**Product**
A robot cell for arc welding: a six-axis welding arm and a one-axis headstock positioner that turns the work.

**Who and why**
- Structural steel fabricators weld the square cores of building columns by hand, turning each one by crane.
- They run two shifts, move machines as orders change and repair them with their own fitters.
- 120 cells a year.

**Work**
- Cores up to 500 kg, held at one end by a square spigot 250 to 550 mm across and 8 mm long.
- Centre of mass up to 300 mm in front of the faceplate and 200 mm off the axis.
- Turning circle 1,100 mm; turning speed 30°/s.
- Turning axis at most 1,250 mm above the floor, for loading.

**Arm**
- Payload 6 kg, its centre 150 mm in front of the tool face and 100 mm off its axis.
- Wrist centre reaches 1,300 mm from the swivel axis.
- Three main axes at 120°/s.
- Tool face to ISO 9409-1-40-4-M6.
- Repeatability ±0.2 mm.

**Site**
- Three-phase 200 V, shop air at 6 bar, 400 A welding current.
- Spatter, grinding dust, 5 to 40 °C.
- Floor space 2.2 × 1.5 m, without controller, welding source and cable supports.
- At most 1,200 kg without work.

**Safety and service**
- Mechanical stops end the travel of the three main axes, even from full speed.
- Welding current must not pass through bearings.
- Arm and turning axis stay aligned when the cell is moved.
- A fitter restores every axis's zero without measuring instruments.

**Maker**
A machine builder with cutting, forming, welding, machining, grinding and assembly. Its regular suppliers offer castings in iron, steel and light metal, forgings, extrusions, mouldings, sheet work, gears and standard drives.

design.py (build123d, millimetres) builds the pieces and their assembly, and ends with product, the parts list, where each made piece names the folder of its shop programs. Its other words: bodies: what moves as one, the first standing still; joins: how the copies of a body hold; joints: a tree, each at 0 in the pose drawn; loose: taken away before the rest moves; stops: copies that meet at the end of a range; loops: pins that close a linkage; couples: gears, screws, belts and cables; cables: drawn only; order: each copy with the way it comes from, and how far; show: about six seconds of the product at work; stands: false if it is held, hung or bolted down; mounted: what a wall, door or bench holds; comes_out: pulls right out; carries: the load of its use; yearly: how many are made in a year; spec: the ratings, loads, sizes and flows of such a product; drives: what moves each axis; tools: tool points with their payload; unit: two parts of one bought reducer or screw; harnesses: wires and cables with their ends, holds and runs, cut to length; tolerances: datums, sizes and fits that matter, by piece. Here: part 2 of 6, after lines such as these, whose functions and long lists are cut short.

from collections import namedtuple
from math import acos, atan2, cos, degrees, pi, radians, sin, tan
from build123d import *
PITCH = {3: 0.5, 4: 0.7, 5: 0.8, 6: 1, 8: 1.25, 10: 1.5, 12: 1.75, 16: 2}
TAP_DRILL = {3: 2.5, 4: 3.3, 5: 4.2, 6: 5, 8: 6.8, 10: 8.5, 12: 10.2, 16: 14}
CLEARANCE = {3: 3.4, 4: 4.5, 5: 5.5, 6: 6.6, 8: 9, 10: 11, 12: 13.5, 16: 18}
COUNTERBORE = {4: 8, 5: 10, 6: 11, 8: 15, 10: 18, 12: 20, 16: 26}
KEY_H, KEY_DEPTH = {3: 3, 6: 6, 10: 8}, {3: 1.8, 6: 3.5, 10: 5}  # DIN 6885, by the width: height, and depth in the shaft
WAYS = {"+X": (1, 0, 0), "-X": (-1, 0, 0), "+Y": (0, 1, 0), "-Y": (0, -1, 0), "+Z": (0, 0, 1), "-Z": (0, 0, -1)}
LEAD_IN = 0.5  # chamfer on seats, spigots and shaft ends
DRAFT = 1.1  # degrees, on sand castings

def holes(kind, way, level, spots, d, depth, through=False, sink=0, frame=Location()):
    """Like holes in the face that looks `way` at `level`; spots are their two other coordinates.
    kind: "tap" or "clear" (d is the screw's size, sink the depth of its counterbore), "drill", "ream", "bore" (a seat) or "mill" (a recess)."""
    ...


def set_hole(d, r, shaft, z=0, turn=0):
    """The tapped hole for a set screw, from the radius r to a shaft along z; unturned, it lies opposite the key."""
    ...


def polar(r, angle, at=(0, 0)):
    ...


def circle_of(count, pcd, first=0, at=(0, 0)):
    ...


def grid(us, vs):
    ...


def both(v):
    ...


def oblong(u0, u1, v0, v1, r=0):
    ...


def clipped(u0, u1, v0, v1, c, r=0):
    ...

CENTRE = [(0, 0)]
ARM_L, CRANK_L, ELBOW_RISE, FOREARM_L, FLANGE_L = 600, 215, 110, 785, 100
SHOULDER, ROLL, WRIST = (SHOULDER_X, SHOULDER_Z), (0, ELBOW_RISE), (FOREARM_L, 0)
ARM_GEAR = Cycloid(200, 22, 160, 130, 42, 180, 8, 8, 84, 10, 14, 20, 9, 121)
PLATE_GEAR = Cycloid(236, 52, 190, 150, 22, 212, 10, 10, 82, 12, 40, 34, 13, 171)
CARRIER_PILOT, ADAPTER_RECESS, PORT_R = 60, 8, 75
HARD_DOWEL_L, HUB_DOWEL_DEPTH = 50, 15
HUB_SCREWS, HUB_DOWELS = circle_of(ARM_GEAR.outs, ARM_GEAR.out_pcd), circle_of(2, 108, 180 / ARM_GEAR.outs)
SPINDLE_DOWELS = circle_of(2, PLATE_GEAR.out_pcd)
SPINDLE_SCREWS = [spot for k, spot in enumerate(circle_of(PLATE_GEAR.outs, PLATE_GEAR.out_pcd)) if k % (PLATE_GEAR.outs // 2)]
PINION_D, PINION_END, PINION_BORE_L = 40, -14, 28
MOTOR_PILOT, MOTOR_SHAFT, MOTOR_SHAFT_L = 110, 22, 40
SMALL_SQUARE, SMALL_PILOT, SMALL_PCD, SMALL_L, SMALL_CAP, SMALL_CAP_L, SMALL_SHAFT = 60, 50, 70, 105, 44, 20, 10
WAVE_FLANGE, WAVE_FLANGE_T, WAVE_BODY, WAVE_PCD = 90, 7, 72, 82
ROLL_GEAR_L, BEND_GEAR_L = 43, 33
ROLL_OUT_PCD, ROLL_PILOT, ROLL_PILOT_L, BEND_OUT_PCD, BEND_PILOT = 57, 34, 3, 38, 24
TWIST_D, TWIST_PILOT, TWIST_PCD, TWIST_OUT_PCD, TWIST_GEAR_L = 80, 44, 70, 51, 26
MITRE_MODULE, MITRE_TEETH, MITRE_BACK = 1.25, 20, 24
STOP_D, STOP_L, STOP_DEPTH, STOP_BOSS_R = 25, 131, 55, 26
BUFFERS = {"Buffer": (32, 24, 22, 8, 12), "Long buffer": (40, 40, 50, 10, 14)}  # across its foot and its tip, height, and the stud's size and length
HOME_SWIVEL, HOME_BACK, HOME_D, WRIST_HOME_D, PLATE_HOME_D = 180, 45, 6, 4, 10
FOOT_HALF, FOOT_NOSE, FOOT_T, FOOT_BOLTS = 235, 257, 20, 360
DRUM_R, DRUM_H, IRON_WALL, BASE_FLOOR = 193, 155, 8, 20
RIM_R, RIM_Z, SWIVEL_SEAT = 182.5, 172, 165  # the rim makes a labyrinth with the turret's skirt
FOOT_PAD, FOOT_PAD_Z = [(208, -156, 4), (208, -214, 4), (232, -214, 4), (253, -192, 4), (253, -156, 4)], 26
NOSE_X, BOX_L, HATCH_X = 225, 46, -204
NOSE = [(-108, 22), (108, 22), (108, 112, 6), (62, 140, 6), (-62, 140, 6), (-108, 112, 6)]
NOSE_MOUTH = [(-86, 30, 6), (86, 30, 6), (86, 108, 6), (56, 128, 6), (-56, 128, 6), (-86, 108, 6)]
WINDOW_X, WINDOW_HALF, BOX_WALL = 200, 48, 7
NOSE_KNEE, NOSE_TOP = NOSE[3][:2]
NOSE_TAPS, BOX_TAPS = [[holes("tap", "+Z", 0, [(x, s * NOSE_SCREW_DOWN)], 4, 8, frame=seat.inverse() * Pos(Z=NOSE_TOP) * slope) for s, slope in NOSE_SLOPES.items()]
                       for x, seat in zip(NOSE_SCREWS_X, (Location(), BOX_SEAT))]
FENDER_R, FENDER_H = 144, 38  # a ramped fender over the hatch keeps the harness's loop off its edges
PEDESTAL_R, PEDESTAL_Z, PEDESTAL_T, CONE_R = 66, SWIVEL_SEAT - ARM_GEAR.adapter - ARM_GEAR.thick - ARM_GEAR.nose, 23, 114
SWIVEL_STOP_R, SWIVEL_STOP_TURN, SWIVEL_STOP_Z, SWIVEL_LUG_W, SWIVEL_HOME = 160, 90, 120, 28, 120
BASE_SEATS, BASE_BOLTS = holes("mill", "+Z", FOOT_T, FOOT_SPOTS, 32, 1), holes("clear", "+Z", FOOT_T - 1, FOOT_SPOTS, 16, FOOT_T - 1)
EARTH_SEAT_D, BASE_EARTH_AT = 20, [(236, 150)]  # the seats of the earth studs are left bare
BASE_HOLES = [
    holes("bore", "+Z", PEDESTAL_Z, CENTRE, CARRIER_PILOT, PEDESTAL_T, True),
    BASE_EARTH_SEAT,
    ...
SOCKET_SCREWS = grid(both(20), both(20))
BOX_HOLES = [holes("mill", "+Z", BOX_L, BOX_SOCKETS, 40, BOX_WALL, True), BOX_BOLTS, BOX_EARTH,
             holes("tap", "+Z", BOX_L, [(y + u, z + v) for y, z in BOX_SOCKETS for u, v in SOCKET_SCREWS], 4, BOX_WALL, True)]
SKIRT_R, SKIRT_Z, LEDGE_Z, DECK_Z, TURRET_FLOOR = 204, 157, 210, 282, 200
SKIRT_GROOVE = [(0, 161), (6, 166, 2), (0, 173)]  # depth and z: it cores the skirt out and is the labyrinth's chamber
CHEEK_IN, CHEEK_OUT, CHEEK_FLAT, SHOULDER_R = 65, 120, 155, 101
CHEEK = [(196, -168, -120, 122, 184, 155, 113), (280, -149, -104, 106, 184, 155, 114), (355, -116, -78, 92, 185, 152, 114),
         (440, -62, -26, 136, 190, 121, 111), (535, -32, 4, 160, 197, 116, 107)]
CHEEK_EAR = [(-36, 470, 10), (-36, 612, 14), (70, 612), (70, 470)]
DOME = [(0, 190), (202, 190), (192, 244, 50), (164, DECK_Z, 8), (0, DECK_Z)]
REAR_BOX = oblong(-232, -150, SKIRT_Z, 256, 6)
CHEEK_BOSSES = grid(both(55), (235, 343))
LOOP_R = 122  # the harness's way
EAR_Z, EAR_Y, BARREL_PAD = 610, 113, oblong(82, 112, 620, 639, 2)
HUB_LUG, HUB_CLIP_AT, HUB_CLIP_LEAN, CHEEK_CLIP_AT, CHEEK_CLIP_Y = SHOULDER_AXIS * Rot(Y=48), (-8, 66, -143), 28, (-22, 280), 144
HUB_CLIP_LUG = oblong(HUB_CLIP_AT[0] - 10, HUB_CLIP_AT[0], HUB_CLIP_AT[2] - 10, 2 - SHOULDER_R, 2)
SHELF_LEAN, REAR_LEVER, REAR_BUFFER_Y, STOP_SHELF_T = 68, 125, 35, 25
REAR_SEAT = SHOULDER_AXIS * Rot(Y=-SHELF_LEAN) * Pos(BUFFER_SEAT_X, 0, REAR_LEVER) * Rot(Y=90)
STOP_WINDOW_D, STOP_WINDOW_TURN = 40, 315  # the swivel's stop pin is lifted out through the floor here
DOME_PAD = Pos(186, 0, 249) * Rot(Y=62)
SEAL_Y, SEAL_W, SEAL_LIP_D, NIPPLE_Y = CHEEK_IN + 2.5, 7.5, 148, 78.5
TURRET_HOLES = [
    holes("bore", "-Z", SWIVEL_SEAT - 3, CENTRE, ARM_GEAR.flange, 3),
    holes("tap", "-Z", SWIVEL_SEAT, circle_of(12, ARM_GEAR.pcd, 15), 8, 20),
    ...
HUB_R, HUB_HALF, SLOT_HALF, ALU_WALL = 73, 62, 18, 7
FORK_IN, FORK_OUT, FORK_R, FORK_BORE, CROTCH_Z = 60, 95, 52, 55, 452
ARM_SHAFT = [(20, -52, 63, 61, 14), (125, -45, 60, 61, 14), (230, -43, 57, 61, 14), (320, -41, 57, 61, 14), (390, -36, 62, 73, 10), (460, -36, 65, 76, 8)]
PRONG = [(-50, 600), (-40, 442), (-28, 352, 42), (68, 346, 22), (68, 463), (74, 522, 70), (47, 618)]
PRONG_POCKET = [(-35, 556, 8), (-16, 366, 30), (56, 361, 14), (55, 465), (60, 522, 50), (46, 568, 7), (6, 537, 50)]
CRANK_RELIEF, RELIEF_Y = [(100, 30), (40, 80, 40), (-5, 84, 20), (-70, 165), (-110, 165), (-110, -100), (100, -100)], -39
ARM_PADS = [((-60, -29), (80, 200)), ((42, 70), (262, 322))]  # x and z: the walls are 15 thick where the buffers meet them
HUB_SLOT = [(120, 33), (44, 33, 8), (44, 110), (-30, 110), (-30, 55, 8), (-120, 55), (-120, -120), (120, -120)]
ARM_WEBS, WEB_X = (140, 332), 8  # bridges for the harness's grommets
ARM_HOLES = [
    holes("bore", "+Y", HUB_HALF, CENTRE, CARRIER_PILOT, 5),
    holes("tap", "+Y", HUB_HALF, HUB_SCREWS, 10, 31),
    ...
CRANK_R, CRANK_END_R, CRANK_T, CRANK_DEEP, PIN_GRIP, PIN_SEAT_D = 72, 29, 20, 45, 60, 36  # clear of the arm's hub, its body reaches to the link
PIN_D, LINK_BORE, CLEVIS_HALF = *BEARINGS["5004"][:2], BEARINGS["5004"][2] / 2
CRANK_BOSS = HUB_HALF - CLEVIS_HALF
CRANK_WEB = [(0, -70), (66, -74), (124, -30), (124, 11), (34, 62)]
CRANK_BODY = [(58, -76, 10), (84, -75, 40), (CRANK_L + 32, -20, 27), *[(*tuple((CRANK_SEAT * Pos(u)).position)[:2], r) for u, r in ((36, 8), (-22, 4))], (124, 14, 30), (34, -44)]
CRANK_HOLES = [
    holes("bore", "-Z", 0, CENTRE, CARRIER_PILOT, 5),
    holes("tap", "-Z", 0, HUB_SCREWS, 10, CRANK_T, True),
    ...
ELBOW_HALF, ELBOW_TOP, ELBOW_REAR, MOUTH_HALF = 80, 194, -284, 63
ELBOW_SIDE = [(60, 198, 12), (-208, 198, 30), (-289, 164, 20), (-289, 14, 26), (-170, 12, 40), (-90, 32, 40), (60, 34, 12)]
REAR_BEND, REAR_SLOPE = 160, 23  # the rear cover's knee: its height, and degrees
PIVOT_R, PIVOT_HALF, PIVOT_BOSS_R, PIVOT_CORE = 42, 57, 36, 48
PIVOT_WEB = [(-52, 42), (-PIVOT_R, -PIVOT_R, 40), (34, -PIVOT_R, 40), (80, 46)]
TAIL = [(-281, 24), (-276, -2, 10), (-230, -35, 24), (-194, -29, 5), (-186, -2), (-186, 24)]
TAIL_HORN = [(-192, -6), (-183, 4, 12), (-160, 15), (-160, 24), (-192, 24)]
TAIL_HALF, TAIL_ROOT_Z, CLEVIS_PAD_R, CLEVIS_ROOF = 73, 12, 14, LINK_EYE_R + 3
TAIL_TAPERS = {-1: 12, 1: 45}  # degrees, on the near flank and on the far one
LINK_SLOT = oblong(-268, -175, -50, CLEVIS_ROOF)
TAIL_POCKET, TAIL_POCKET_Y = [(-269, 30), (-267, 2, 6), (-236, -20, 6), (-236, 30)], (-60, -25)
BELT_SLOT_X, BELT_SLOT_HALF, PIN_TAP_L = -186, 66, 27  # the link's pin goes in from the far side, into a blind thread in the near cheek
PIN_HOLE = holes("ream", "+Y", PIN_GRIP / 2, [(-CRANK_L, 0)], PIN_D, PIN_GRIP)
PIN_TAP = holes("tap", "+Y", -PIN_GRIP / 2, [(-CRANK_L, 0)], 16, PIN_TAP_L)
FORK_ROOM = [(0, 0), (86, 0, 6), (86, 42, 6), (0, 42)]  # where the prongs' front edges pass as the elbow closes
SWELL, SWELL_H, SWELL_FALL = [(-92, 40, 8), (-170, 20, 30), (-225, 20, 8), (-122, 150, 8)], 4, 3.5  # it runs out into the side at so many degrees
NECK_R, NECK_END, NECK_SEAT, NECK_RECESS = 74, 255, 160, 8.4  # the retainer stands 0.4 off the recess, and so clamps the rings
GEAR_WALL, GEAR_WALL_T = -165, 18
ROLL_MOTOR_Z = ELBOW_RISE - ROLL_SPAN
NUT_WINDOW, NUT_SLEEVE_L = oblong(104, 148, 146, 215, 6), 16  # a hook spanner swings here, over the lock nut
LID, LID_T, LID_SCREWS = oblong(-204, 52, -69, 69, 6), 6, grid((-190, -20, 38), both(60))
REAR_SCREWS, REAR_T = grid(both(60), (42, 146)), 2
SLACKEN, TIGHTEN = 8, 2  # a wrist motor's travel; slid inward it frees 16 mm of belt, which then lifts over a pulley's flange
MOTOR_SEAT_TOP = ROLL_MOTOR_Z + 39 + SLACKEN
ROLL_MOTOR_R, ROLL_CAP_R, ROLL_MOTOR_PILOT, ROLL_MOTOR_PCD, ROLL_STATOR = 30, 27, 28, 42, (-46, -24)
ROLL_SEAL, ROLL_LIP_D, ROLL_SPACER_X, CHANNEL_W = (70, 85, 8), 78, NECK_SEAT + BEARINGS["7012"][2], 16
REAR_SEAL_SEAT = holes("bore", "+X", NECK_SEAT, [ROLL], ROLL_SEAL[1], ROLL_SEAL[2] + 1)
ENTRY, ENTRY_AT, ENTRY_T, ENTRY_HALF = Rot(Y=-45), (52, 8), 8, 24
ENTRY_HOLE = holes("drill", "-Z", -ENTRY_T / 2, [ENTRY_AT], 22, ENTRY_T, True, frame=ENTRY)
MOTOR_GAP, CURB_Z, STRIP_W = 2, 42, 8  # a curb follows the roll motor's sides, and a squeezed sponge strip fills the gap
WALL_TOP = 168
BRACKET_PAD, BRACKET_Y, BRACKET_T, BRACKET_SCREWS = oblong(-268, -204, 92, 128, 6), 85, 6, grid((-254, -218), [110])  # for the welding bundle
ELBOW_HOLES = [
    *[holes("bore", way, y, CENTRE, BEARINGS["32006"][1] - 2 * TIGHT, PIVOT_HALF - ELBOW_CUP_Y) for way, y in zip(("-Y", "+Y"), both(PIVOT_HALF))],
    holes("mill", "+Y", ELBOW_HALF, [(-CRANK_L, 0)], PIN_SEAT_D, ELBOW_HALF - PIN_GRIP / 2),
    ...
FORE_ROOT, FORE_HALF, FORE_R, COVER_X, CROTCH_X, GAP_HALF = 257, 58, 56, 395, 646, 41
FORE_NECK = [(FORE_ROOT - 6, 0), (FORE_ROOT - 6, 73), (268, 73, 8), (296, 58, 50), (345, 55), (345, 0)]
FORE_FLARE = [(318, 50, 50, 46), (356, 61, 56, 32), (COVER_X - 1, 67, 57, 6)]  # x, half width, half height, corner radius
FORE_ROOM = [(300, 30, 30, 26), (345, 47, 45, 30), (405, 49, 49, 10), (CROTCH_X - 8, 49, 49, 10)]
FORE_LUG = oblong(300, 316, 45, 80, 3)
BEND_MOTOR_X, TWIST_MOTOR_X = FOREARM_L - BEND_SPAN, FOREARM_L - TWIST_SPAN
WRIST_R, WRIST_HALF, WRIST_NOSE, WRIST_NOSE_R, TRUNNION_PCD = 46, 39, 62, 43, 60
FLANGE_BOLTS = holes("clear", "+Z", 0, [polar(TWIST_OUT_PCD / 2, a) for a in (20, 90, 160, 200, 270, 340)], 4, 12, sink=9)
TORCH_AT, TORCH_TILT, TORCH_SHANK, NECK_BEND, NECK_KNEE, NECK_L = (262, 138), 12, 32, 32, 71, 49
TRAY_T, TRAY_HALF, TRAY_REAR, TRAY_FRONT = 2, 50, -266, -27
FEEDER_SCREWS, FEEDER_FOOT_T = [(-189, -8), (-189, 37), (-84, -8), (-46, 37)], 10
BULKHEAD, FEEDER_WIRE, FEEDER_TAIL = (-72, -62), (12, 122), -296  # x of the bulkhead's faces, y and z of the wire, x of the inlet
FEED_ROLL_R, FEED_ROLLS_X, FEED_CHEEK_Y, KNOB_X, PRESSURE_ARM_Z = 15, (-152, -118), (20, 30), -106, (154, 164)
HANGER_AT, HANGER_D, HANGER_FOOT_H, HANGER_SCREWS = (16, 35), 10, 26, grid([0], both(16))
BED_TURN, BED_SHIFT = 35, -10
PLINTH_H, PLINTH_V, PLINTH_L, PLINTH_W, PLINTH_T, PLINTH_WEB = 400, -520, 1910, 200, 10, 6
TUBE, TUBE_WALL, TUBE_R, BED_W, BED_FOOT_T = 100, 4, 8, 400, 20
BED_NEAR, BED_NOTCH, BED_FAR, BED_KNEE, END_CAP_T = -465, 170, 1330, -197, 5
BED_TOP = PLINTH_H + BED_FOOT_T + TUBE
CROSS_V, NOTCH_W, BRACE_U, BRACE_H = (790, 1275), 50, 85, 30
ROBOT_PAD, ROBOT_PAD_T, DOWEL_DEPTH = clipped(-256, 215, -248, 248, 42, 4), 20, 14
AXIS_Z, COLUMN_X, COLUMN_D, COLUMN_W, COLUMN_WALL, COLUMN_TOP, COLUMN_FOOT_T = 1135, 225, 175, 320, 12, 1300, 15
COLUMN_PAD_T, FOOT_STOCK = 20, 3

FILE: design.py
COLUMN_Z, COLUMN_BACK = BED_TOP + COLUMN_PAD_T + COLUMN_FOOT_T, COLUMN_X + COLUMN_D
COLUMN_FOOT, COLUMN_PAD = clipped(150, 426, -232, 232, 8), clipped(128, 428, -238, 256, 20)
COLUMN_SCREWS = grid((186, 294, 402), both(196))
COLUMN_BOLTS = holes("clear", "+Z", COLUMN_FOOT_T, COLUMN_SCREWS, 16, COLUMN_FOOT_T)
COLUMN_PINS = grid([144], (-160, 130))
COLUMN_PAD_HOLES = [holes("tap", "+Z", COLUMN_PAD_T, COLUMN_SCREWS, 16, COLUMN_PAD_T, True), holes("ream", "+Z", COLUMN_PAD_T, COLUMN_PINS, 12, DOWEL_DEPTH)]
COLUMN_CAP_T, COLUMN_LID_T, COLUMN_EYES = 12, 8, [(277, -110), (348, 110)]
COLUMN_CAP_HOLES = [holes("tap", "+Z", COLUMN_CAP_T, COLUMN_EYES, 12, COLUMN_CAP_T, True)]
HUB_AT, SLEEVE_D, BRUSH_R, BRUSH_SCREWS = (AXIS_Z - COLUMN_Z, 0), 192, 124, grid([0], both(28))
BRUSH_PAD, BRUSH_PAD_T, BRUSH_FOOT_T, INSULATOR = oblong(-19, 19, -43, 43, 6), 3, 10, ([(11, 9.5), (18, 2)], [(8.2, 11.5)], -9.5)
BRUSH_PAD_BOLTS = holes("clear", "+Z", BRUSH_PAD_T, BRUSH_SCREWS, 8, BRUSH_PAD_T)
SEAT_SINK, COLUMN_EARTH_AT, PLATE_HOME_R = 2, [(120, -110)], 445
COLUMN_SEATS = [holes("mill", "+Z", COLUMN_D / 2, spots, d, SEAT_SINK) for spots, d in (([HUB_AT], PLATE_GEAR.flange + 2), (COLUMN_EARTH_AT, EARTH_SEAT_D))]
COLUMN_EARTH = holes("tap", "+Z", COLUMN_D / 2 - SEAT_SINK, COLUMN_EARTH_AT, 6, COLUMN_WALL - SEAT_SINK, True)
RETURN_CLIP = holes("tap", "-Z", -COLUMN_D / 2, [(230, -112)], 8, COLUMN_WALL, True)
COLUMN_WALLS = [*zip(("-Z", "+Z"), both(COLUMN_D / 2))]
COLUMN_VENTS = [holes("drill", way, z, grid((50, 400), both(70)), 8, COLUMN_WALL, True) for way, z in COLUMN_WALLS]
COLUMN_HOLES = [holes("bore", "+Z", COLUMN_D / 2 - SEAT_SINK, [HUB_AT], SLEEVE_D, COLUMN_WALL - SEAT_SINK, True), holes("bore", "-Z", -COLUMN_D / 2, [HUB_AT], SLEEVE_D, COLUMN_WALL, True),
                holes("tap", "+Z", COLUMN_D / 2 - SEAT_SINK, circle_of(12, PLATE_GEAR.pcd, 15, HUB_AT), 10, COLUMN_WALL - SEAT_SINK, True), COLUMN_EARTH, RETURN_CLIP, *COLUMN_VENTS,
                holes("tap", "-Z", -COLUMN_D / 2, [(HUB_AT[0] + r, v) for r in both(BRUSH_R) for _, v in BRUSH_SCREWS], 8, COLUMN_WALL, True),
                *[holes("ream", way, z, [(HUB_AT[0] - PLATE_HOME_R, 0)], PLATE_HOME_D, COLUMN_WALL, True) for way, z in COLUMN_WALLS]]
GEAR_SEAT_X, SPINDLE_BEARINGS, SPINDLE_THREAD = 425, (135, 335), (370, 393)  # M110x2
CUP_SEAT, CONE_SEAT, SEAL_LAND, SPINDLE_HEAD = 169.94, 110.04, 130, 179.95
SPINDLE_HOUSING = [(SLEEVE_D - 0.06, 279 - SEAT_SINK), (PLATE_GEAR.flange, 25 + SEAT_SINK)], [(CUP_SEAT, 52), (158, 162), (CUP_SEAT, 70), (PLATE_GEAR.pilot, 20)], 121
HOUSING_BOLTS = holes("clear", "+Z", GEAR_SEAT_X, circle_of(12, PLATE_GEAR.pcd, 15), 10, 25 + SEAT_SINK)
HOUSING_PORTS = [holes("tap", "+X", SLEEVE_D / 2, [(0, 200)], 6, 18, True, frame=Rot(Z=a)) for a in (280, 240)]  # grease in and out between the bearings
SPINDLE_NOSE = 16  # the head enters the faceplate's register by 8, and a hardened dowel and a diamond pin locate it
SPINDLE = [(SPINDLE_HEAD, 99), (SEAL_LAND, 20), (CONE_SEAT, 235), (110, 23), (104, 10)], [(44, 382), (CARRIER_PILOT, 5)], SPINDLE_NOSE
EARTH_RING, BRUSH_TRACK = ([(200, 30)], [(SPINDLE_HEAD - 0.09, 30)], 85), 92
RING_SETS = [set_hole(5, 100, SPINDLE_HEAD, 89.5, turn) for turn in (0, 90)]
PLATE_HALF, PLATE_T, PLATE_CORNER, PLATE_BORE, DISC_D, DISC_T, DISC_PCD = 475, 24, 60, 44, 194, 8, 146
CROSS_SLOT, GUIDE_SLOT = (30, 100, 370), (32, 130, 606)  # width, and the radii of the ends
DISC_SCREWS = circle_of(4, DISC_PCD, 14) + circle_of(4, DISC_PCD, -14)
DISC_BOLTS = holes("clear", "+Z", DISC_T, DISC_SCREWS, 12, DISC_T)
PLATE_DOWELS = circle_of(2, 140, 135)
NOSE_DOWELS = holes("ream", "-Z", SPINDLE_NOSE, PLATE_DOWELS, 12, HARD_DOWEL_L - SPINDLE_NOSE + 1)
SPINDLE_END = SPINDLE_NOSE + sum(length for _, length in SPINDLE[0])
SPINDLE_HOLES = [holes("tap", "-Z", SPINDLE_NOSE, DISC_SCREWS, 12, 30), holes("tap", "+Z", SPINDLE_END, SPINDLE_SCREWS, 12, 21),
                 holes("ream", "+Z", SPINDLE_END, SPINDLE_DOWELS, 12, HARD_DOWEL_L / 2)]
SCREW_Z, SCREW_D, SCREW_LEAD, SCREW_SLOT = -68, 24, 5, (32, 84)  # Tr24x5
JOURNAL_D, SCREW_SQUARE = 18, 12  # both pass the nuts' minor diameter of 19 (ISO 2904)
SCREW_BUSH, THRUST_D, BUSH_FLANGE_T, THRUST_T = (24, 28), 30, 3, 2  # the bush's diameter and length; its flange, and the washer between this and the thread's end
BLOCK_R, BLOCK_L, BLOCK_HALF, BLOCK_Z, BLOCK_SCREWS = 555, 65, 45, -98, grid((572, 608), both(32))
THREAD_END = BLOCK_R - BUSH_FLANGE_T - THRUST_T - 0.1
BLOCK_BOLTS = [holes("clear", "+Z", 0, BLOCK_SCREWS, 12, PLATE_T, sink=13, frame=Rot(Z=a)) for a in (45, 225)]
BLOCK_HOLES = [holes("bore", "-X", BLOCK_R, [(0, SCREW_Z)], SCREW_BUSH[0], BLOCK_L, True), holes("tap", "+Z", -PLATE_T, BLOCK_SCREWS, 12, 23)]
JUMPER_R = 402
JUMPER_TAPS = holes("tap", "+Z", 0, grid(both(JUMPER_R), [0]), 12, PLATE_T, True)
SPARE_TAPS, SPARE_SINK_D = holes("tap", "+Z", 0, grid([0], both(JUMPER_R)), 12, PLATE_T, True), 26.9  # closed by countersunk screws
PLATE_HOME, PLATE_STOCK = holes("ream", "-Z", -PLATE_T, [(0, -PLATE_HOME_R)], PLATE_HOME_D, 14), 0.5  # so much is milled off each face
PLATE_REGISTER = holes("bore", "-Z", -PLATE_T, CENTRE, SPINDLE_HEAD + 0.15, PLATE_T - SPINDLE_NOSE)
PLATE_PINS = holes("ream", "-Z", -SPINDLE_NOSE, PLATE_DOWELS, 12, SPINDLE_NOSE, True)
PLATE_HOLES = [holes("clear", "+Z", 0, DISC_SCREWS, 12, PLATE_T), PLATE_REGISTER, PLATE_PINS, JUMPER_TAPS, SPARE_TAPS, *BLOCK_BOLTS, PLATE_HOME]
# The work's end plate lies on the four top jaws and is screwed to each by two screws; the vees centre it by the corners of its square spigot.
# A jaw's base is a heel with a tongue that runs in the plate's slot. The wider top jaw lies on the tongue, and butts against the heel.
JAW_R, JAW_NOSE, JAW_SPLIT, JAW_OUT, JAW_HALF, HEEL_HALF, JAW_H, TONGUE_HALF, TONGUE_H, TONGUE_END = 271, -108, -14, 20, 50, 44, 35, 15.9, 12, -100
VEE_HALF, VEE_FLOOR, NOTCH_R = 30, 14, 13
JAW_STUD = holes("tap", "-Y", -JAW_HALF, [(-30, 20)], 10, 18)  # high enough for a lug 28 wide
JAW_SCREW, SHOE_SCREW, HOLD_DOWN_L = [(-36, 0)], [(-84, 0)], 30
JAW_WELL = holes("mill", "+Z", JAW_H, JAW_SCREW, 2 * NOTCH_R, JAW_H - VEE_FLOOR)
JAW_BOLT, SHOE_BOLT = [holes("clear", "+Z", VEE_FLOOR, spots, 12, VEE_FLOOR) for spots in (JAW_SCREW, SHOE_SCREW)]
HOLD_DOWN_TAPS = holes("tap", "+Z", JAW_H, grid([-92], both(40)), 10, JAW_H, True)
TOP_JAW_HOLES = [JAW_WELL, JAW_BOLT, SHOE_BOLT, HOLD_DOWN_TAPS, holes("clear", "+Z", JAW_H, grid([-71], both(37)), 10, JAW_H, sink=11)]
HEEL_BOLT = holes("clear", "+Z", JAW_H, CENTRE, 16, JAW_H + TONGUE_H)
JAW_PIN = [(-20, 0)]  # this dowel takes the nut's thrust to the jaw
WIPER, WIPER_T, WIPER_SCREWS = oblong(*both(HEEL_HALF - 1), 0.3, JAW_H, 1), 2, grid(both(24), [20])
WIPER_BOLTS = holes("clear", "+Z", WIPER_T, WIPER_SCREWS, 8, WIPER_T)
JAW_BASE_HOLES = [HEEL_BOLT, holes("tap", "+Z", 0, JAW_SCREW, 12, TONGUE_H, True), holes("clear", "+Z", 0, SHOE_SCREW, 12, TONGUE_H)]
SLIDING_JAW_HOLES = [holes("ream", "-Z", -TONGUE_H, JAW_PIN, 10, TONGUE_H, True), holes("tap", "+X", JAW_OUT, WIPER_SCREWS, 8, 13)]
SHOE_HALF, SHOE_Z, NUT_Z, SHIM_T = 30, -33, -40, 1  # the shim is chosen to leave 0.2 between shoe and plate
TEE_TOP = -TONGUE_H - SHIM_T
SHOE, BACKING_NUT = (SHOE_Z, -PLATE_T - 0.2, TEE_TOP), (NUT_Z, -PLATE_T, TEE_TOP)  # z of back, shoulder and top
SHOE_IN = TONGUE_END + 1  # the shoe guides over 129, against the 100 by which the screw lies behind the vee
SHOE_HOLES = [holes("clear", "+Z", TEE_TOP, CENTRE, 16, TEE_TOP - SHOE_Z), holes("ream", "+Z", TEE_TOP, JAW_PIN, 10, TEE_TOP - SHOE_Z, True),
              holes("tap", "+Z", TEE_TOP, SHOE_SCREW, 12, TEE_TOP - SHOE_Z, True)]
NUT_HOLES = [holes("tap", "+Z", TEE_TOP, spots, d, TEE_TOP - NUT_Z, True) for spots, d in ((CENTRE, 16), (SHOE_SCREW, 12))]

# ---------------------------------------------------------------- service stand and balancer post

OUTRIGGER_V, OUTRIGGER_L, STAND_U, STAND, STAND_H = -165, 480, 790, 75, 470
SHELF, SHELF_T = [(595, -205, 6), (830, -205, 6), (930, -110, 6), (930, 46, 6), (770, 46, 6), (730, 5, 6), (595, 5, 6)], 10
MAST_AT, MAST, MAST_H, MAST_CAP = (630, -30), 50, 620, oblong(-38, 50, -42, 42, 5)
REGULATOR_H, REGULATOR_AT, REGULATOR_SCREWS, REGULATOR_FOOT_T = 468, (-43, 18), grid([4], both(12)), 3
MAST_TAPS = holes("tap", "-Y", -MAST / 2, [(REGULATOR_H + v, -u) for u, v in REGULATOR_SCREWS], 5, 3, True)
CLEANER_AT, CLEANER_SCREWS, CUTTER_SCREWS = (870, -24), grid(both(40), both(54)), grid((-26, 38), [-30])  # nothing stands over the cleaner's mouth
SHELF_HOLES = [holes("tap", "+Z", SHELF_T, [(CLEANER_AT[0] + u, CLEANER_AT[1] + v) for u, v in CLEANER_SCREWS], 8, SHELF_T, True)]
MAST_CAP_HOLES = [holes("tap", "+Z", SHELF_T, CUTTER_SCREWS, 8, SHELF_T, True)]
CLEANER_DECK, CLEANER_DRUM_R, CLEANER_TOP, CLEANER_PORTS = (410, 424), 59, 570, [(-62, 18, 250), (-62, 18, 226)]
CUTTER_HOOD, CUTTER_HOOD_W, CUTTER_RAM, CUTTER_PORTS = oblong(-3, 168, 113, 177, 3), 44, (22, 146), [(116, 8, 60), (68, -8, 80)]
CUTTER_BLADES = (104, 146)  # the backs of the moving and the fixed one
CHAIN, CHAIN_Y = [(-26, -12), (-21, -26), (-15, -39), (-8, -51), (3, -61), (16, -56), (26, -46), (32, -33), (34, -19)], -46
POST_AT, POST_D, POST_WALL, POST_BEND_R, POST_FOOT_T = (340, 1700), 27, 3, 60, 12
POST_PATH, POST_STEM_D, POST_STEM_H = [(0, 1400), (0, 2240), (265, 2240)], 33.7, 1650
# A closed eye of rod is welded to both flanks of the arm. The balancer hangs in it by a swivel hook with a latch, and is drawn about that hook
BALANCER_X, EYE_ROD, EYE_OVER, EYE_DROP = 253, 5, 8, 78
EYE_R = (POST_D + EYE_ROD) / 2
HOOK_R, HOOK_ROD, HOOK_GAP, LATCH_ROOT, HOOK_TURN = 10, 5, 70, 20, 45  # the last three in degrees
BALANCER_Z = POST_PATH[-1][1] - EYE_DROP - EYE_R + (EYE_ROD + HOOK_ROD) / 2 - HOOK_R
DRUM_AT, BALANCER_R, BALANCER_LUGS, BALANCER_OUTLET = (22, 0, -87), 58, (5, 160, 262), (-30, -18, -126)
SADDLE_DROP, BALANCER_CORD = 434, (-350, 500)

# Box tubes: width, height, wall, corner radius, length along the middle, and the two mitres. Round ones: diameter, wall, length
RAIL = (TUBE, TUBE, TUBE_WALL, TUBE_R)
KNEE = (TUBE / 2, BED_KNEE - TUBE / 2 * tan(radians(BED_TURN / 2)))
NEAR_RAIL = (*RAIL, BED_FAR - BED_NOTCH - 2 * END_CAP_T)
FAR_RAIL = (*RAIL, BED_FAR - END_CAP_T - BED_NEAR - TUBE / 2, 45)
SHORT_RAIL = (*RAIL, KNEE[1] - BED_NEAR - TUBE / 2, -45, BED_TURN / 2)
END_RAIL = (*RAIL, BED_W - TUBE, 45, -45)
SLANT_RAIL = (*RAIL, (BED_W - 1.5 * TUBE) / sin(radians(BED_TURN)), -BED_TURN / 2, 90 - BED_TURN)
CROSS_TUBE = (*RAIL, BED_W - 2 * TUBE)
NOTCH_TUBE = (NOTCH_W, *RAIL[1:], (BED_NOTCH + NOTCH_W / 2 - BED_KNEE) * tan(radians(BED_TURN)) - TUBE, 0, BED_TURN)
BRACE = (TUBE, BRACE_H, 3, 6, BED_NOTCH - BED_KNEE - BRACE_U / tan(radians(BED_TURN)), 0, BED_TURN - 90)
OUTRIGGER = (STAND, 50, 3, 6, OUTRIGGER_L)
STAND_POST = (STAND, STAND, 3, 6, STAND_H)
STAND_MAST = (MAST, MAST, 3, 6, MAST_H)
COLUMN = (COLUMN_W, COLUMN_D, COLUMN_WALL, 18, COLUMN_TOP - COLUMN_Z)
POST_STEM, TOOL_HOLDER = (POST_STEM_D, 3.2, POST_STEM_H), (42, 2, 170)
PLINTH_FLANGE = oblong(*both(PLINTH_W / 2), PLINTH_V, PLINTH_V + PLINTH_L)

# ---------------------------------------------------------------- holes and fittings of bought units

CARRIER_TAPS = holes("tap", "-Z", -ARM_GEAR.nose, HUB_SCREWS, ARM_GEAR.out_screw, 20)
CARRIER_DRAIN = holes("tap", "-Z", -ARM_GEAR.nose - 4, CENTRE, 6, ARM_GEAR.nose + 2 + PINION_END, True)
SHAFT_TAP = holes("tap", "-Z", -MOTOR_SHAFT_L, CENTRE, 8, 19)
MITRE_SET, REEL_SET = set_hole(4, 10, SMALL_SHAFT, MITRE_BACK - 4), set_hole(4, 9, HANGER_D, -10)
SMALL_TAPS = holes("tap", "+Z", 0, circle_of(4, SMALL_PCD, 45), 4, 8)
ROLL_MOTOR_TAPS = holes("tap", "+Z", 0, circle_of(4, ROLL_MOTOR_PCD, 45), 4, 8)
ROLL_OUT_TAPS = holes("tap", "-Z", -ROLL_GEAR_L, circle_of(6, ROLL_OUT_PCD), 4, 8)
BEND_OUT_TAPS = holes("tap", "-Z", -BEND_GEAR_L, circle_of(10, BEND_OUT_PCD, 18), 4, 8)
TWIST_OUT_TAPS = holes("tap", "+Z", WRIST_NOSE + TWIST_GEAR_L, [(p.X, p.Y) for p in FLANGE_BOLTS.points], 4, 10)
TWIST_BOLTS = holes("clear", "+Z", WRIST_NOSE + TWIST_GEAR_L - 1, circle_of(6, TWIST_PCD, 30), 4, TWIST_GEAR_L - 1, sink=8)
LEAD_NUT_TAP, LEAD_NUT_PIN = holes("tap", "+Z", SHOE_Z, CENTRE, 16, 20, True), 18
SOCKET_BOLTS = holes("clear", "+Z", 3, SOCKET_SCREWS, 4, 3)
FEEDER_BOLTS = holes("clear", "+Z", TRAY_T + FEEDER_FOOT_T, FEEDER_SCREWS, 6, FEEDER_FOOT_T)
# The feed head's motor, roll plate and outlet plate are screwed to its frame
FEED_MOTOR_SCREWS, FEED_ROLL_SCREWS, OUTLET_SCREWS = grid((-160, -104), [147]), grid([-175], (112, 132)), grid([12], (64, 88))
FEED_MOTOR_BOLTS = holes("clear", "+Y", FEED_CHEEK_Y[1] + 10, FEED_MOTOR_SCREWS, 5, 10)
FEED_ROLL_BOLTS = holes("clear", "+Y", FEED_CHEEK_Y[1], FEED_ROLL_SCREWS, 4, 10)
OUTLET_BOLTS = holes("clear", "+X", BULKHEAD[1] + 2, OUTLET_SCREWS, 5, 2)
FEED_ROLL_TAPS = holes("tap", "+Y", FEED_CHEEK_Y[0], FEED_ROLL_SCREWS, 4, 8)
FEEDER_TAPS = [holes("tap", "+Y", FEED_CHEEK_Y[1], FEED_MOTOR_SCREWS, 5, 10, True), holes("tap", "+X", BULKHEAD[1], OUTLET_SCREWS, 5, 10, True)]
BRUSH_BOLTS = holes("drill", "+Z", BRUSH_FOOT_T, BRUSH_SCREWS, 11.1, BRUSH_FOOT_T, True)
BRUSH_STUD = holes("tap", "+X", 14, [(0, 50)], 10, 20)
CLEANER_BOLTS = holes("clear", "+Z", 12, CLEANER_SCREWS, 8, 12)
CUTTER_BOLTS = holes("clear", "+Z", 10, CUTTER_SCREWS, 8, 10)
HOOD_SCREWS, CHAIN_SCREWS = grid((24, 117), [121]), grid((CHAIN[0][0], CHAIN[-1][0]), [5])
HOOD_BOLTS, CHAIN_BOLTS = holes("clear", "-Y", 0, HOOD_SCREWS, 6, 2), holes("clear", "-Y", CHAIN_Y - 2, CHAIN_SCREWS, 4, 6)
CUTTER_TAPS = [holes("tap", "-Y", 2, HOOD_SCREWS, 6, 12), holes("tap", "-Y", MAST_CAP[0][1], CHAIN_SCREWS, 4, 6)]
REGULATOR_BOLTS = holes("clear", "+Z", REGULATOR_FOOT_T, REGULATOR_SCREWS, 5, REGULATOR_FOOT_T)
NOZZLE_AT = Pos(Z=NECK_KNEE) * Rot(Y=NECK_BEND) * Pos(Z=NECK_L)
GROMMET_BORE, BOARD_T, TORCH_L, TORCH_TAIL_D, RATCHET_TURN = 12, 1.6, 150, 44, -38


# ---------------------------------------------------------------- sketches and features

def outline(corners, plane=Plane.XY):
    """A face through the corners (u, v) or (u, v, radius)."""
    points, runs = [Vector(c[0], c[1]) for c in corners], []
    for k, (corner, p) in enumerate(zip(corners, points)):
        r = corner[2] if len(corner) > 2 else 0
        a, b = (points[k - 1] - p).normalized(), (points[(k + 1) % len(points)] - p).normalized()
        half = acos(max(-1, a.dot(b))) / 2
        runs.append([p + a * (r / tan(half)), p + (a + b).normalized() * (r / sin(half) - r), p + b * (r / tan(half))] if r else [p])
    edges = []
    for run, following in zip(runs, runs[1:] + runs[:1]):
        if len(run) == 3:
            edges.append(Edge.make_three_point_arc(*run))
        if (following[0] - run[-1]).length > 1e-6:
            edges.append(Edge.make_line(run[-1], following[0]))
    face = Face(Wire(edges))
    return plane * (face if face.normal_at().Z > 0 else -face)


def disc(r, at=(0, 0), plane=Plane.XY):
    return plane * Face(Wire.make_circle(r, Plane((*at, 0))))


def side(y):
    """The plane with x and z as its own x and y, at that y; it looks toward -y."""
    return Plane.XZ.offset(-y)


def prism(face, height, draft=DRAFT, edge=0):
    """The face raised along its normal with draft; edge rounds the far rim."""
    with BuildPart() as part:
        extrude(face if height > 0 else -face, abs(height), taper=draft)
        if edge:
            fillet(part.faces().sort_by(Axis((0, 0, 0), face.normal_at() * height))[-1].edges(), edge)
    return part.part


def parted(face, half, edge=0):
    """A face of the parting plane raised to both sides with draft."""
    with BuildPart() as part:
        add(prism(face, half, edge=edge))
        mirror(about=Plane(face))
    return part.part


def rod(r, way, start, end, at=(0, 0), draft=0):
    """A cylinder along an axis of the piece, from start to end; with draft it narrows toward its end, where it has the radius r."""
    k, length = "XYZ".index(way), abs(end - start)
    plane = Plane((*at[:k], start, *at[k:]), z_dir=Vector(WAYS["+" + way]) * (end - start))
    return Solid.make_cone(r + length * tan(radians(draft)), r, length, plane) if draft else Solid.make_cylinder(r, length, plane)


def block(xs, ys, zs):
    return Solid.make_box(*(abs(b - a) for a, b in (xs, ys, zs)), Plane((min(xs), min(ys), min(zs))))


def ridged(u0, u1, v0, v1, r):
    """A rounded section whose two u faces lean in from the parting at v = 0."""
    a, b = (abs(v) * tan(radians(2.5 * DRAFT)) - 1 for v in (v0, v1))
    return [(u0 - 1, 0), (u0 + a, v0, r), (u1 - a, v0, r), (u1 + 1, 0), (u1 - b, v1, r), (u0 + b, v1, r)]


def contour(steps, start, inside=False):
    """The (radius, z) points of a stepped diameter, with a lead-in on every outer corner."""
    points, z, s = [], start, -1 if inside else 1
    for k, (d, length) in enumerate(steps):
        drops = [s * (d - steps[n][0]) / 2 if 0 <= n < len(steps) else 1 for n in (k - 1, k + 1)]
        r, end = d / 2, z + length
        points += [(r - s * LEAD_IN, z), (r, z + LEAD_IN)] if drops[0] > LEAD_IN else [(r, z)]
        points += [(r, end - LEAD_IN), (r - s * LEAD_IN, end)] if drops[1] > LEAD_IN else [(r, end)]
        z = end
    return points


def contours(outside, inside, start):
    """The outer and the inner contour of a turned piece; a bore that is shorter than the piece is blind."""
    outer, inner = contour(outside, start), contour(inside, start, True) or [(0, start)]
    if inner[-1][1] < outer[-1][1]:
        inner = (inner[:-2] + [(inner[-2][0], inner[-1][1]), (0, inner[-1][1])] if inside else inner) + [(0, outer[-1][1])]
    return outer, inner


def section(outside, inside=(), start=0):
    """Half the section of a turned piece whose axis is z."""
    outer, inner = contours(outside, inside, start)
    return outline(outer + inner[::-1], Plane.XZ)


def mouths(table, lift=0):
    """The places of a table's holes, z pointing out, at the depth where a screw's head bears."""
    return [Plane(p + table.way * (lift - table.sink), z_dir=table.way).location for p in table.points]

def drill(*tables):
    """Cuts the holes of these tables into the part that is being built."""
    for t in tables:
        r, over = t.d / 2, 0.01 if t.kind in ("bore", "mill") else 1.5
        wall = [(r, over), (r, -t.depth)]
        if t.kind == "bore":
            wall = [(r + LEAD_IN + over, over), (r, -LEAD_IN), (r, -t.depth)]
        elif t.kind == "clear":
            r, wide = CLEARANCE[t.d] / 2, COUNTERBORE.get(t.d, 0) / 2
            wall = ([(wide, over), (wide, -t.sink), (r, -t.sink)] if t.sink else [(r, over)]) + [(r, -t.depth)]
        elif t.kind == "tap" and not t.through:
            core, floor = TAP_DRILL[t.d] / 2, -t.depth - 2 * PITCH[t.d]
            wall += [(core, -t.depth), (core, floor), (0, floor - core * tan(radians(20)))]
        closed = [(0, over), *wall] + ([(0, wall[-1][1])] if wall[-1][0] else [])
        tool = Solid.revolve(outline(closed, Plane.XZ), 360, Axis.Z)
        add([tool.moved(place) for place in mouths(t, t.sink)], mode=Mode.SUBTRACT)


def cut(*solids):
    add(list(solids), mode=Mode.SUBTRACT)


def drill_point(d):
    """What a drill leaves under a reamed hole's floor."""
    return Solid.revolve(outline([(0, 0), (d / 2, 0), (d / 2, -0.5), (0, -0.5 - 0.3 * d)], Plane.XZ), 360, Axis.Z)


def key_seat(d, width, length, z, tight=0):
    """The face of a DIN 6885 key seat's floor in a shaft along z; the key stands toward +x."""
    half = (width + tight) / 2
    return outline(oblong(-half, half, z - length / 2, z + length / 2, half), Plane.YZ.offset(d / 2 - KEY_DEPTH[width]))


def keyway(d, width, zs):
    return block((0, d / 2 + KEY_H[width] - KEY_DEPTH[width] + 0.2), both(width / 2), zs)


# ---------------------------------------------------------------- castings of the arm
# Each is a skin less a room; stock is what the foundry leaves on the faces that are machined.

def base_skin(stock=0):
    with BuildPart() as part:
        add(prism(outline(clipped(-FOOT_HALF, FOOT_NOSE, -FOOT_HALF, FOOT_HALF, 42, 8), Plane.XY.offset(-stock)), FOOT_T + stock))
        add(rod(DRUM_R - 1.5, "Z", 10, DRUM_H, draft=DRAFT))
        add(rod(RIM_R, "Z", DRUM_H - 1, RIM_Z + stock, draft=DRAFT))
        add(prism(outline(FOOT_PAD, Plane.XY.offset(FOOT_T - 1)), FOOT_PAD_Z - FOOT_T + 1, 5))
        extrude(outline([(-110, 10), (110, 10), *NOSE[2:]], Plane.YZ.offset(100)), NOSE_X - 100 + stock)
        extrude(outline([(-54, 10), (54, 10), (51, 151, 4), (-51, 151, 4)], Plane.YZ.offset(HATCH_X)), 40)
        cut(block((NOSE_X, FOOT_NOSE), both(120), (FOOT_T, FOOT_T + 3)))
    return part.part


def base_room(stock=0):
    wall, rim, bore, under, nose = DRUM_R - IRON_WALL, RIM_R - IRON_WALL, CARRIER_PILOT / 2 - 3, PEDESTAL_Z - PEDESTAL_T, SWIVEL_STOP_R - STOP_BOSS_R
    with BuildPart() as part:
        revolve(outline([(0, 4), (CONE_R - 4, 4), (53, under, 3), (bore, under), (bore, PEDESTAL_Z + stock), (PEDESTAL_R, PEDESTAL_Z + stock), (PEDESTAL_R, under + 7, 6),
                         (CONE_R, BASE_FLOOR, 10), (wall + 1, BASE_FLOOR, 10), (wall - 1, DRUM_H - 18, 5), (rim, DRUM_H - 8, 5), (rim, RIM_Z + 6), (0, RIM_Z + 6)], Plane.XZ), Axis.Z)
        boss = outline([(DRUM_R, -85), (nose, -16, 24), (nose, 16, 24), (DRUM_R, 85)], Plane.XY.offset(SWIVEL_STOP_Z).rotated((0, 0, SWIVEL_STOP_TURN)))
        extrude(boss, -STOP_DEPTH - 1.5 * IRON_WALL, mode=Mode.SUBTRACT)  # for the stop pin
        extrude(outline([(-DRUM_R, -48), (-FENDER_R, -12, 16), (-FENDER_R, 12, 16), (-DRUM_R, 48)], Plane.XY.offset(RIM_Z - FENDER_H)), 50, mode=Mode.SUBTRACT)
        extrude(outline(clipped(-220, 220, -220, 220, 122, 20), Plane.XY.offset(-6)), 14)  # the foot bears on its corners and rim
        extrude(outline(NOSE_MOUTH, Plane.YZ.offset(120)), NOSE_X - 110)
        extrude(outline(oblong(WINDOW_X, NOSE_X + 10, *both(WINDOW_HALF), 5), Plane.XY.offset(NOSE_TOP + 5)), -25)
        extrude(outline(oblong(-32, 32, 46, 130, 8), Plane.YZ.offset(HATCH_X - 10)), 50)
    return part.part


def make_base():
    with BuildPart() as part:
        add(base_skin())
        cut(base_room())
        drill(BASE_SEATS, *BASE_HOLES)
    return part.part


def box_skin(stock=0):
    return prism(outline(NOSE, Plane.XY.offset(-stock)), BOX_L + 2 * stock)


def box_room():
    with BuildPart() as part:
        extrude(outline(NOSE_MOUTH, Plane.XY.offset(-8)), BOX_L - BOX_WALL + 8)
        add(block(both(WINDOW_HALF), (NOSE_TOP - 20, NOSE_TOP + 5), (-8, BOX_L - BOX_WALL)))
    return part.part


def make_connector_box():
    with BuildPart() as part:
        add(box_skin())
        cut(box_room())
        drill(*BOX_HOLES, *BOX_TAPS)
    return part.part


def cheek(wall=0):
    """The far cheek of the turret, or with a wall the pocket in it; both stay within the flare of the drum."""
    with BuildPart() as part:
        loft([outline([(x0 + wall, 50), (x0 + wall + 2, edge - wall / 2, 14 - wall), (x1 + wall / 2, flat - wall, 40), (x2 - wall / 2, flat - wall, 60),
                       (x3 - wall - 2, edge - wall / 2, 12 - wall), (x3 - wall, 50)], Plane.XY.offset(z)) for z, x0, x1, x2, x3, flat, edge in CHEEK])
    return part.part


def drum_flare(wall=0):
    return outline([(0, 150), (DRUM_R - wall, 150), (DRUM_R - wall, 262, 300), (262 - wall, 660), (0, 660)], Plane.XZ)


def hub_clip_lug():
    return Solid.extrude(outline(HUB_CLIP_LUG, side(HUB_CLIP_AT[1] - 8)), (0, 18, 0)).moved(HUB_LUG)


def stop_shelf():
    """The seat of the shoulder's rear buffer, and the gusset that ties it to the far cheek's barrel."""
    half, t = BUFFERS["Long buffer"][0] / 2 + 1, STOP_SHELF_T
    with BuildPart() as part:
        extrude(outline(oblong(-half, half, -t, 0, 1), side(CHEEK_IN)), CHEEK_IN - REAR_BUFFER_Y + half)
        extrude(outline([(-half, -t, 1), (half + 10, -t, 10), (90, -4), (36, 72), (-half, 4, 6)], side(CHEEK_IN)), -t - 5)
    return part.part.moved(REAR_SEAT)


def turret_skin(stock=0):
    with BuildPart() as half:
        add(cheek())
        add(rod(SHOULDER_R, "Y", 50, CHEEK_OUT + stock, SHOULDER, DRAFT))
        add(prism(outline(CHEEK_EAR, side(52)), 52 - EAR_Y, edge=6))
        add(prism(outline(BARREL_PAD, side(52)), -38, 3))
        cut(block((-300, 300), (0, CHEEK_IN), (100, 700)))
    with BuildPart() as part:
        revolve(outline(DOME, Plane.XZ), Axis.Z)
        extrude(outline([(-220, 180), (220, 180), (220, LEDGE_Z - 2), (100, LEDGE_Z + 2), (100, 300), (-100, 300), (-100, LEDGE_Z + 2), (-220, LEDGE_Z - 2)], Plane.YZ), 250, both=True, mode=Mode.INTERSECT)
        add([half.part, half.part.mirror(Plane.XZ)])
        revolve(drum_flare(), Axis.Z, mode=Mode.INTERSECT)
        revolve(outline([(0, SKIRT_Z), (SKIRT_R, SKIRT_Z), (SKIRT_R, 177, 4), (DRUM_R, 177, 3), (DRUM_R, 192), (0, 192)], Plane.XZ), Axis.Z)
        add(parted(outline(REAR_BOX, side(0)).moved(Pos(0, 0, 1)), 60, 5))
        add(parted(outline(oblong(180, SKIRT_R + 3, 160, 204, 3), side(0)), 14))
        for s in (1, -1):
            add(prism(outline(oblong(-13, 13, 160, 204, 3), side(s * 185)), -s * (SKIRT_R + 3 + stock - 185)))
            add([rod(15, "Y", s * 140, s * (CHEEK_FLAT + 5), spot, 5) for spot in CHEEK_BOSSES])
        add(rod(19, "Z", -12, 3, draft=10).moved(DOME_PAD))
        add([hub_clip_lug(), stop_shelf()])
    return part.part


def turret_room(stock=0):
    wall, seat = IRON_WALL, SWIVEL_SEAT - 3 - stock
    with BuildPart() as pocket:
        add(cheek(wall))
        revolve(drum_flare(wall), Axis.Z, mode=Mode.INTERSECT)
        add(block((-300, 300), (58, 300), (LEDGE_Z, 500)), mode=Mode.INTERSECT)
        cut(rod(SHOULDER_R + 3, "Y", 0, 200, SHOULDER))
    with BuildPart() as below:
        bore = DRUM_R - wall + 1
        revolve(outline([(0, 140), (bore, 140), *[(bore + depth, *rest) for depth, *rest in SKIRT_GROOVE], (bore, TURRET_FLOOR, 4),
                         (106, TURRET_FLOOR, 4), (106, seat), (83.5, seat), (83.5, LEDGE_Z + 5), (0, LEDGE_Z + 5)], Plane.XZ), Axis.Z)
        cut(block((SWIVEL_STOP_R - 16, DRUM_R), both(SWIVEL_LUG_W / 2), (RIM_Z + 3, 205)).rotate(Axis.Z, SWIVEL_STOP_TURN))  # the lug that meets the stop
        add(rod(STOP_WINDOW_D / 2, "Z", 195, 215, polar(SWIVEL_STOP_R, STOP_WINDOW_TURN)))
        cut(block(both(9), (-118, -100), (SWIVEL_SEAT + 15, 205)))
        revolve(outline(oblong(LOOP_R - 14, LOOP_R + 14, 195, 215), Plane.XZ.rotated((0, 0, 196))), Axis.Z, 58)  # the harness rises here
    with BuildPart() as part:
        revolve(outline([(0, LEDGE_Z), (DRUM_R - wall - 1, LEDGE_Z), (DRUM_R - wall - 2, 243, 42), (160, DECK_Z - wall, 4), (0, DECK_Z - wall)], Plane.XZ), Axis.Z)
        add(block((-300, 300), both(CHEEK_IN - 1), (100, 400)), mode=Mode.INTERSECT)
        add(block((-156, 112), both(CHEEK_IN - 1), (250, 300)))
        extrude(outline([(-224, 166, 4), (-206, 166, 4), (-206, LEDGE_Z), (-150, LEDGE_Z), (-150, 248), (-224, 248, 4)], side(0)), 52, both=True)
        add([pocket.part, pocket.part.mirror(Plane.XZ), below.part, rod(SEAL_LIP_D / 2, "Y", *both(CHEEK_OUT + 10), SHOULDER)])
        cut(block((-160, -124), both(9), (200, LEDGE_Z + 8)), hub_clip_lug(), rod(9, "Y", CHEEK_FLAT, CHEEK_CLIP_Y, CHEEK_CLIP_AT))
        cut(stop_shelf())
    return part.part


def make_turret():
    with BuildPart() as part:
        add(turret_skin())
        cut(turret_room(), block((-40, 14), both(120), (EAR_Z, EAR_Z + 10)))
        drill(*TURRET_HOLES)
    return part.part


def arm_skin(stock=0):
    with BuildPart() as prong:
        add(prism(outline([(x, z, r[0] if r else 6) for x, z, *r in PRONG], side(40)), 40 - FORK_OUT + 1, edge=4))
        cut(prism(outline([(x, z, r[0] if r else 20) for x, z, *r in PRONG_POCKET], side(FORK_OUT)), 16, 8, 3))
        add(rod(FORK_R, "Y", 40, FORK_OUT + stock, (0, ARM_L), DRAFT))
    with BuildPart() as part:
        loft([outline(ridged(x0, x1, -half, half, r), Plane.XY.offset(z)) for z, x0, x1, half, r in ARM_SHAFT])
        add([rod(HUB_R, "Y", 0, y, draft=DRAFT) for y in both(HUB_HALF + stock)])
        add([prong.part, prong.part.mirror(Plane.XZ)])
        add(parted(outline(oblong(-46, -20, 372, 412, 3), side(0)), 20))
        cut(prism(outline(CRANK_RELIEF, side(-70)), -70 - RELIEF_Y, 3))
    return part.part


def arm_room():
    w = ALU_WALL
    with BuildPart() as part:
        rows = [(85, -46, 60, -32, 54), (160, -44, 59, -32, 54), (200, -43, 57, -54, 54), (330, -40, 57, -54, 54), (CROTCH_Z + 10, -34, 62, -52, 52)]
        loft([outline(oblong(x0 + w, x1 - w, y0, y1, 9), Plane.XY.offset(z)) for z, x0, x1, y0, y1 in rows], ruled=True)
        cut(*[block((-60, 70), both(19), (z, z + 8)) for z in ARM_WEBS])
        cut(*[block(xs, both(HUB_HALF), zs) for xs, zs in ARM_PADS])
        add(parted(outline(HUB_SLOT, side(0)), SLOT_HALF))
        add(parted(outline(oblong(-90, 110, CROTCH_Z, ARM_L + 90, 8), side(0)), FORK_IN, 5))
        add([prism(outline([(-28, 466, 8), (54, 466, 8), (56, 536, 8), (-32, 536, 8)], side(s * 55)), -s * 15, 8) for s in (1, -1)])
    return part.part


def make_lower_arm():
    with BuildPart() as part:
        add(arm_skin())
        cut(arm_room())
        drill(*ARM_HOLES)
    return part.part


def crank_skin(stock=0):
    with BuildPart() as part:
        add([rod(CRANK_R, "Z", 0, z, draft=2) for z in (CRANK_T, -stock) if z])
        add([prism(outline(CRANK_WEB), CRANK_T), prism(outline(CRANK_BODY), CRANK_DEEP)])
        revolve(outline([(0, CRANK_T), (HUB_R + 4, CRANK_T, 4), (HUB_R + 5, CRANK_BOSS), (0, CRANK_BOSS)], Plane.XZ), Axis.Z, mode=Mode.SUBTRACT)
        add(rod(CRANK_END_R - 2, "Z", 0, CRANK_BOSS + stock, (CRANK_L, 0), 2))
    return part.part


def make_crank():
    with BuildPart() as part:
        add(crank_skin())
        drill(*CRANK_HOLES)
    return part.part


def elbow_tail():
    depth = 50
    near, far = [[(s * TAIL_HALF, CLEVIS_ROOF), (s * TAIL_HALF, TAIL_ROOT_Z), (s * (TAIL_HALF - depth * tan(radians(a))), TAIL_ROOT_Z - depth)] for s, a in TAIL_TAPERS.items()]
    with BuildPart() as part:
        add([parted(outline(corners, side(0)), TAIL_HALF) for corners in (TAIL, TAIL_HORN)])
        extrude(outline(near + far[::-1], Plane.YZ), ELBOW_REAR - 10, mode=Mode.INTERSECT)
    return part.part


def elbow_skin(stock=0):
    with BuildPart() as part:
        add(parted(outline(ELBOW_SIDE, side(0)), ELBOW_HALF, 10))
        add(rod(NECK_R, "X", 40, NECK_END + stock, ROLL))
        add(prism(outline(BRACKET_PAD, side(ELBOW_HALF - 2)), ELBOW_HALF - 2 - BRACKET_Y - stock, 3))
        for s in (1, -1):
            add(prism(outline(SWELL, side(s * (ELBOW_HALF - 0.5))), -s * SWELL_H, 45).rotate(Axis((SWELL[0][0], s * ELBOW_HALF, SWELL[0][1]), (3, 0, 4)), s * SWELL_FALL))
            cut(rod(FORK_R + 4, "Y", s * 90, s * (PIVOT_HALF - 2), draft=3))
            cut(prism(outline(FORK_ROOM, side(s * 90)), s * (92 - PIVOT_HALF), 3))
        add(parted(outline(PIVOT_WEB, side(0)), PIVOT_HALF - 2))
        add([rod(PIVOT_BOSS_R - 1, "Y", 0, y, draft=3) for y in both(PIVOT_HALF + stock)])
        add(elbow_tail())
    return part.part


def elbow_mouth(stock):
    """All that lies beyond the seats of the lid and the rear cover."""
    top, rear, slope = ELBOW_TOP + stock, ELBOW_REAR - stock, tan(radians(REAR_SLOPE))
    return outline([(70, top), (70, 215), (-305, 215), (-305, -40), (rear, -40), (rear, REAR_BEND - stock * slope), (ELBOW_REAR + (top - REAR_BEND) / slope, top)], side(0))


def motor_window(gap, z):
    """The roll motor's plan ahead of the gear wall, with this gap round it."""
    step, end = GEAR_WALL + SMALL_L - SMALL_CAP_L + gap, GEAR_WALL + SMALL_L + gap
    edge = [(GEAR_WALL, ROLL_MOTOR_R + gap), (step, ROLL_MOTOR_R + gap), (step, ROLL_CAP_R + gap), (end, ROLL_CAP_R + gap)]
    return outline(edge + [(x, -y) for x, y in edge[::-1]], Plane.XY.offset(z))


def on_entry_wall(r, face):
    """The x and z of a place on the wall's inner (1) or outer (-1) face."""
    return tuple((ENTRY * Pos(r, 0, face * ENTRY_T / 2)).position)[::2]


def elbow_room(stock=0):
    inner, lip, back = ELBOW_HALF - ALU_WALL, ROLL_LIP_D / 2, NECK_SEAT - NUT_SLEEVE_L + 2
    with BuildPart() as part:
        extrude(outline([(51, 184, 6), (-204, 184, 20), (-274, 153, 10), (-274, 26, 14), (-150, 26, 30), (-90, 41, 10), (-58, 42), (-34, 64, 20), (51, 64, 6)], side(0)), inner, both=True)
        extrude(outline([(46, 205), (-295, 205), (-295, 28), (-200, 28), (-200, 100), (46, 100)], side(0)), MOUTH_HALF, both=True)
        extrude(motor_window(MOTOR_GAP + ALU_WALL, 0), CURB_Z, mode=Mode.SUBTRACT)
        extrude(motor_window(MOTOR_GAP, 0), 70)  # the roll motor hangs in this window
        add(block((BELT_SLOT_X, GEAR_WALL + 4), both(BELT_SLOT_HALF), (-10, 70)))
        cut(block((GEAR_WALL, GEAR_WALL + GEAR_WALL_T), both(90), (24, WALL_TOP)), block((GEAR_WALL - stock, GEAR_WALL + 1), both(48), (24, MOTOR_SEAT_TOP)))
        extrude(outline([(-46, 70), (-40, 16, 6), on_entry_wall(20, 1), on_entry_wall(76, 1), (51, 70)], side(0)), PIVOT_HALF - 15, both=True)
        extrude(outline([on_entry_wall(0, -1), on_entry_wall(68, -1), (62, 34), (100, 34), (100, -50), (-9, -50), (20, -29)], side(0)), ENTRY_HALF, both=True)
        cut(rod(PIVOT_BOSS_R, "Y", *both(PIVOT_HALF)))
        add(rod(PIVOT_CORE / 2, "Y", *both(PIVOT_HALF + 5)))
        cut(*[rod(9, "Z", ELBOW_TOP - 20, 210, spot) for spot in LID_SCREWS], *[rod(9, "X", -300, ELBOW_REAR + 16, spot) for spot in REAR_SCREWS])
        add([block((-180, -140), both(ROLL_MOTOR_R + MOTOR_GAP), (0, ROLL_MOTOR_Z + 33 + SLACKEN)), rod(WAVE_BODY / 2 - 3, "X", -180, -140, ROLL)])
        revolve(outline([(30, 0), (30, 44), (66, 44), (66, 60), (92, 60), (98, 66), (back, 66, 6), (back, lip), (NECK_SEAT + 3, lip), (NECK_SEAT + 3, 44),
                         (NECK_END + 10, 44), (NECK_END + 10, 0)], Plane.XY.offset(ELBOW_RISE)), Axis((0, *ROLL), (1, 0, 0)))
        add(parted(outline(NUT_WINDOW, side(0)), NECK_R))
        add(block((-60, -30), both(PIVOT_HALF - 15), (46, 70)))
        cut(block((-275, -190), both(CLEVIS_HALF + 9), (20, CLEVIS_ROOF + 6)))  # this roof keeps fingers from the belt
        extrude(outline(TAIL_POCKET, side(TAIL_POCKET_Y[1])), TAIL_POCKET_Y[1] - TAIL_POCKET_Y[0])
        add(parted(outline(LINK_SLOT, side(0)), CLEVIS_HALF + 2))
        cut(*[rod(CLEVIS_PAD_R, "Y", s * (CLEVIS_HALF - stock), s * (CLEVIS_HALF + 4), (-CRANK_L, 0)) for s in (1, -1)])
        extrude(elbow_mouth(stock), 90, both=True)
    return part.part


def make_elbow_housing():
    with BuildPart() as part:
        add(elbow_skin())
        cut(elbow_room())
        drill(*ELBOW_HOLES, PIN_HOLE, PIN_TAP, REAR_SEAL_SEAT, ENTRY_HOLE)
        cut(drill_point(PIN_D).moved(mouths(PIN_TAP)[0]))
    return part.part


def make_motor_strip():
    with BuildPart() as part:
        extrude(motor_window(MOTOR_GAP, CURB_Z), -STRIP_W)
        cut(*[rod(r, "X", GEAR_WALL, GEAR_WALL + length, (0, ROLL_MOTOR_Z)) for r, length in ((ROLL_MOTOR_R, SMALL_L - SMALL_CAP_L), (ROLL_CAP_R, SMALL_L))])
    return part.part


def across(x):
    """The plane across the forearm at x, with z and y as its own x and y."""
    return Plane((x, 0, 0), (0, 0, 1), (-1, 0, 0))


def cover_outline(inset=0, start=COVER_X):
    r = FORE_R - inset
    return [(start + inset, -r), (FOREARM_L + r, -r, r), (FOREARM_L + r, r, r), (start + inset, r)]


def forearm_skin(stock=0):
    with BuildPart() as part:
        revolve(outline(FORE_NECK), Axis.X)
        loft([outline(ridged(-h, h, -w, w, r), across(x)) for x, w, h, r in FORE_FLARE])
        add(parted(outline(cover_outline(-0.5, COVER_X - 3), side(0)), FORE_HALF + stock))
        add(parted(outline(oblong(414, 436, -FORE_R - 3, -40, 2), side(0)), 46))
        add(parted(outline(FORE_LUG, side(0)), 7))
        cut(block((200, FORE_ROOT - stock), both(90), both(90)))
    return part.part


def forearm_room():
    with BuildPart() as part:
        loft([outline(oblong(-h, h, -w, w, r), across(x)) for x, w, h, r in FORE_ROOM], ruled=True)
        add(rod(26, "X", FORE_ROOT - 10, 310))
        for x in (BEND_MOTOR_X, TWIST_MOTOR_X):
            add(parted(outline(oblong(x - 35, x + 33 + SLACKEN, -33.5, 33.5, 6), side(0)), FORE_HALF + 25))
        add(parted(outline(oblong(CROTCH_X, FOREARM_L + 90, -90, 90, 8), side(0)), GAP_HALF, 5))
    return part.part
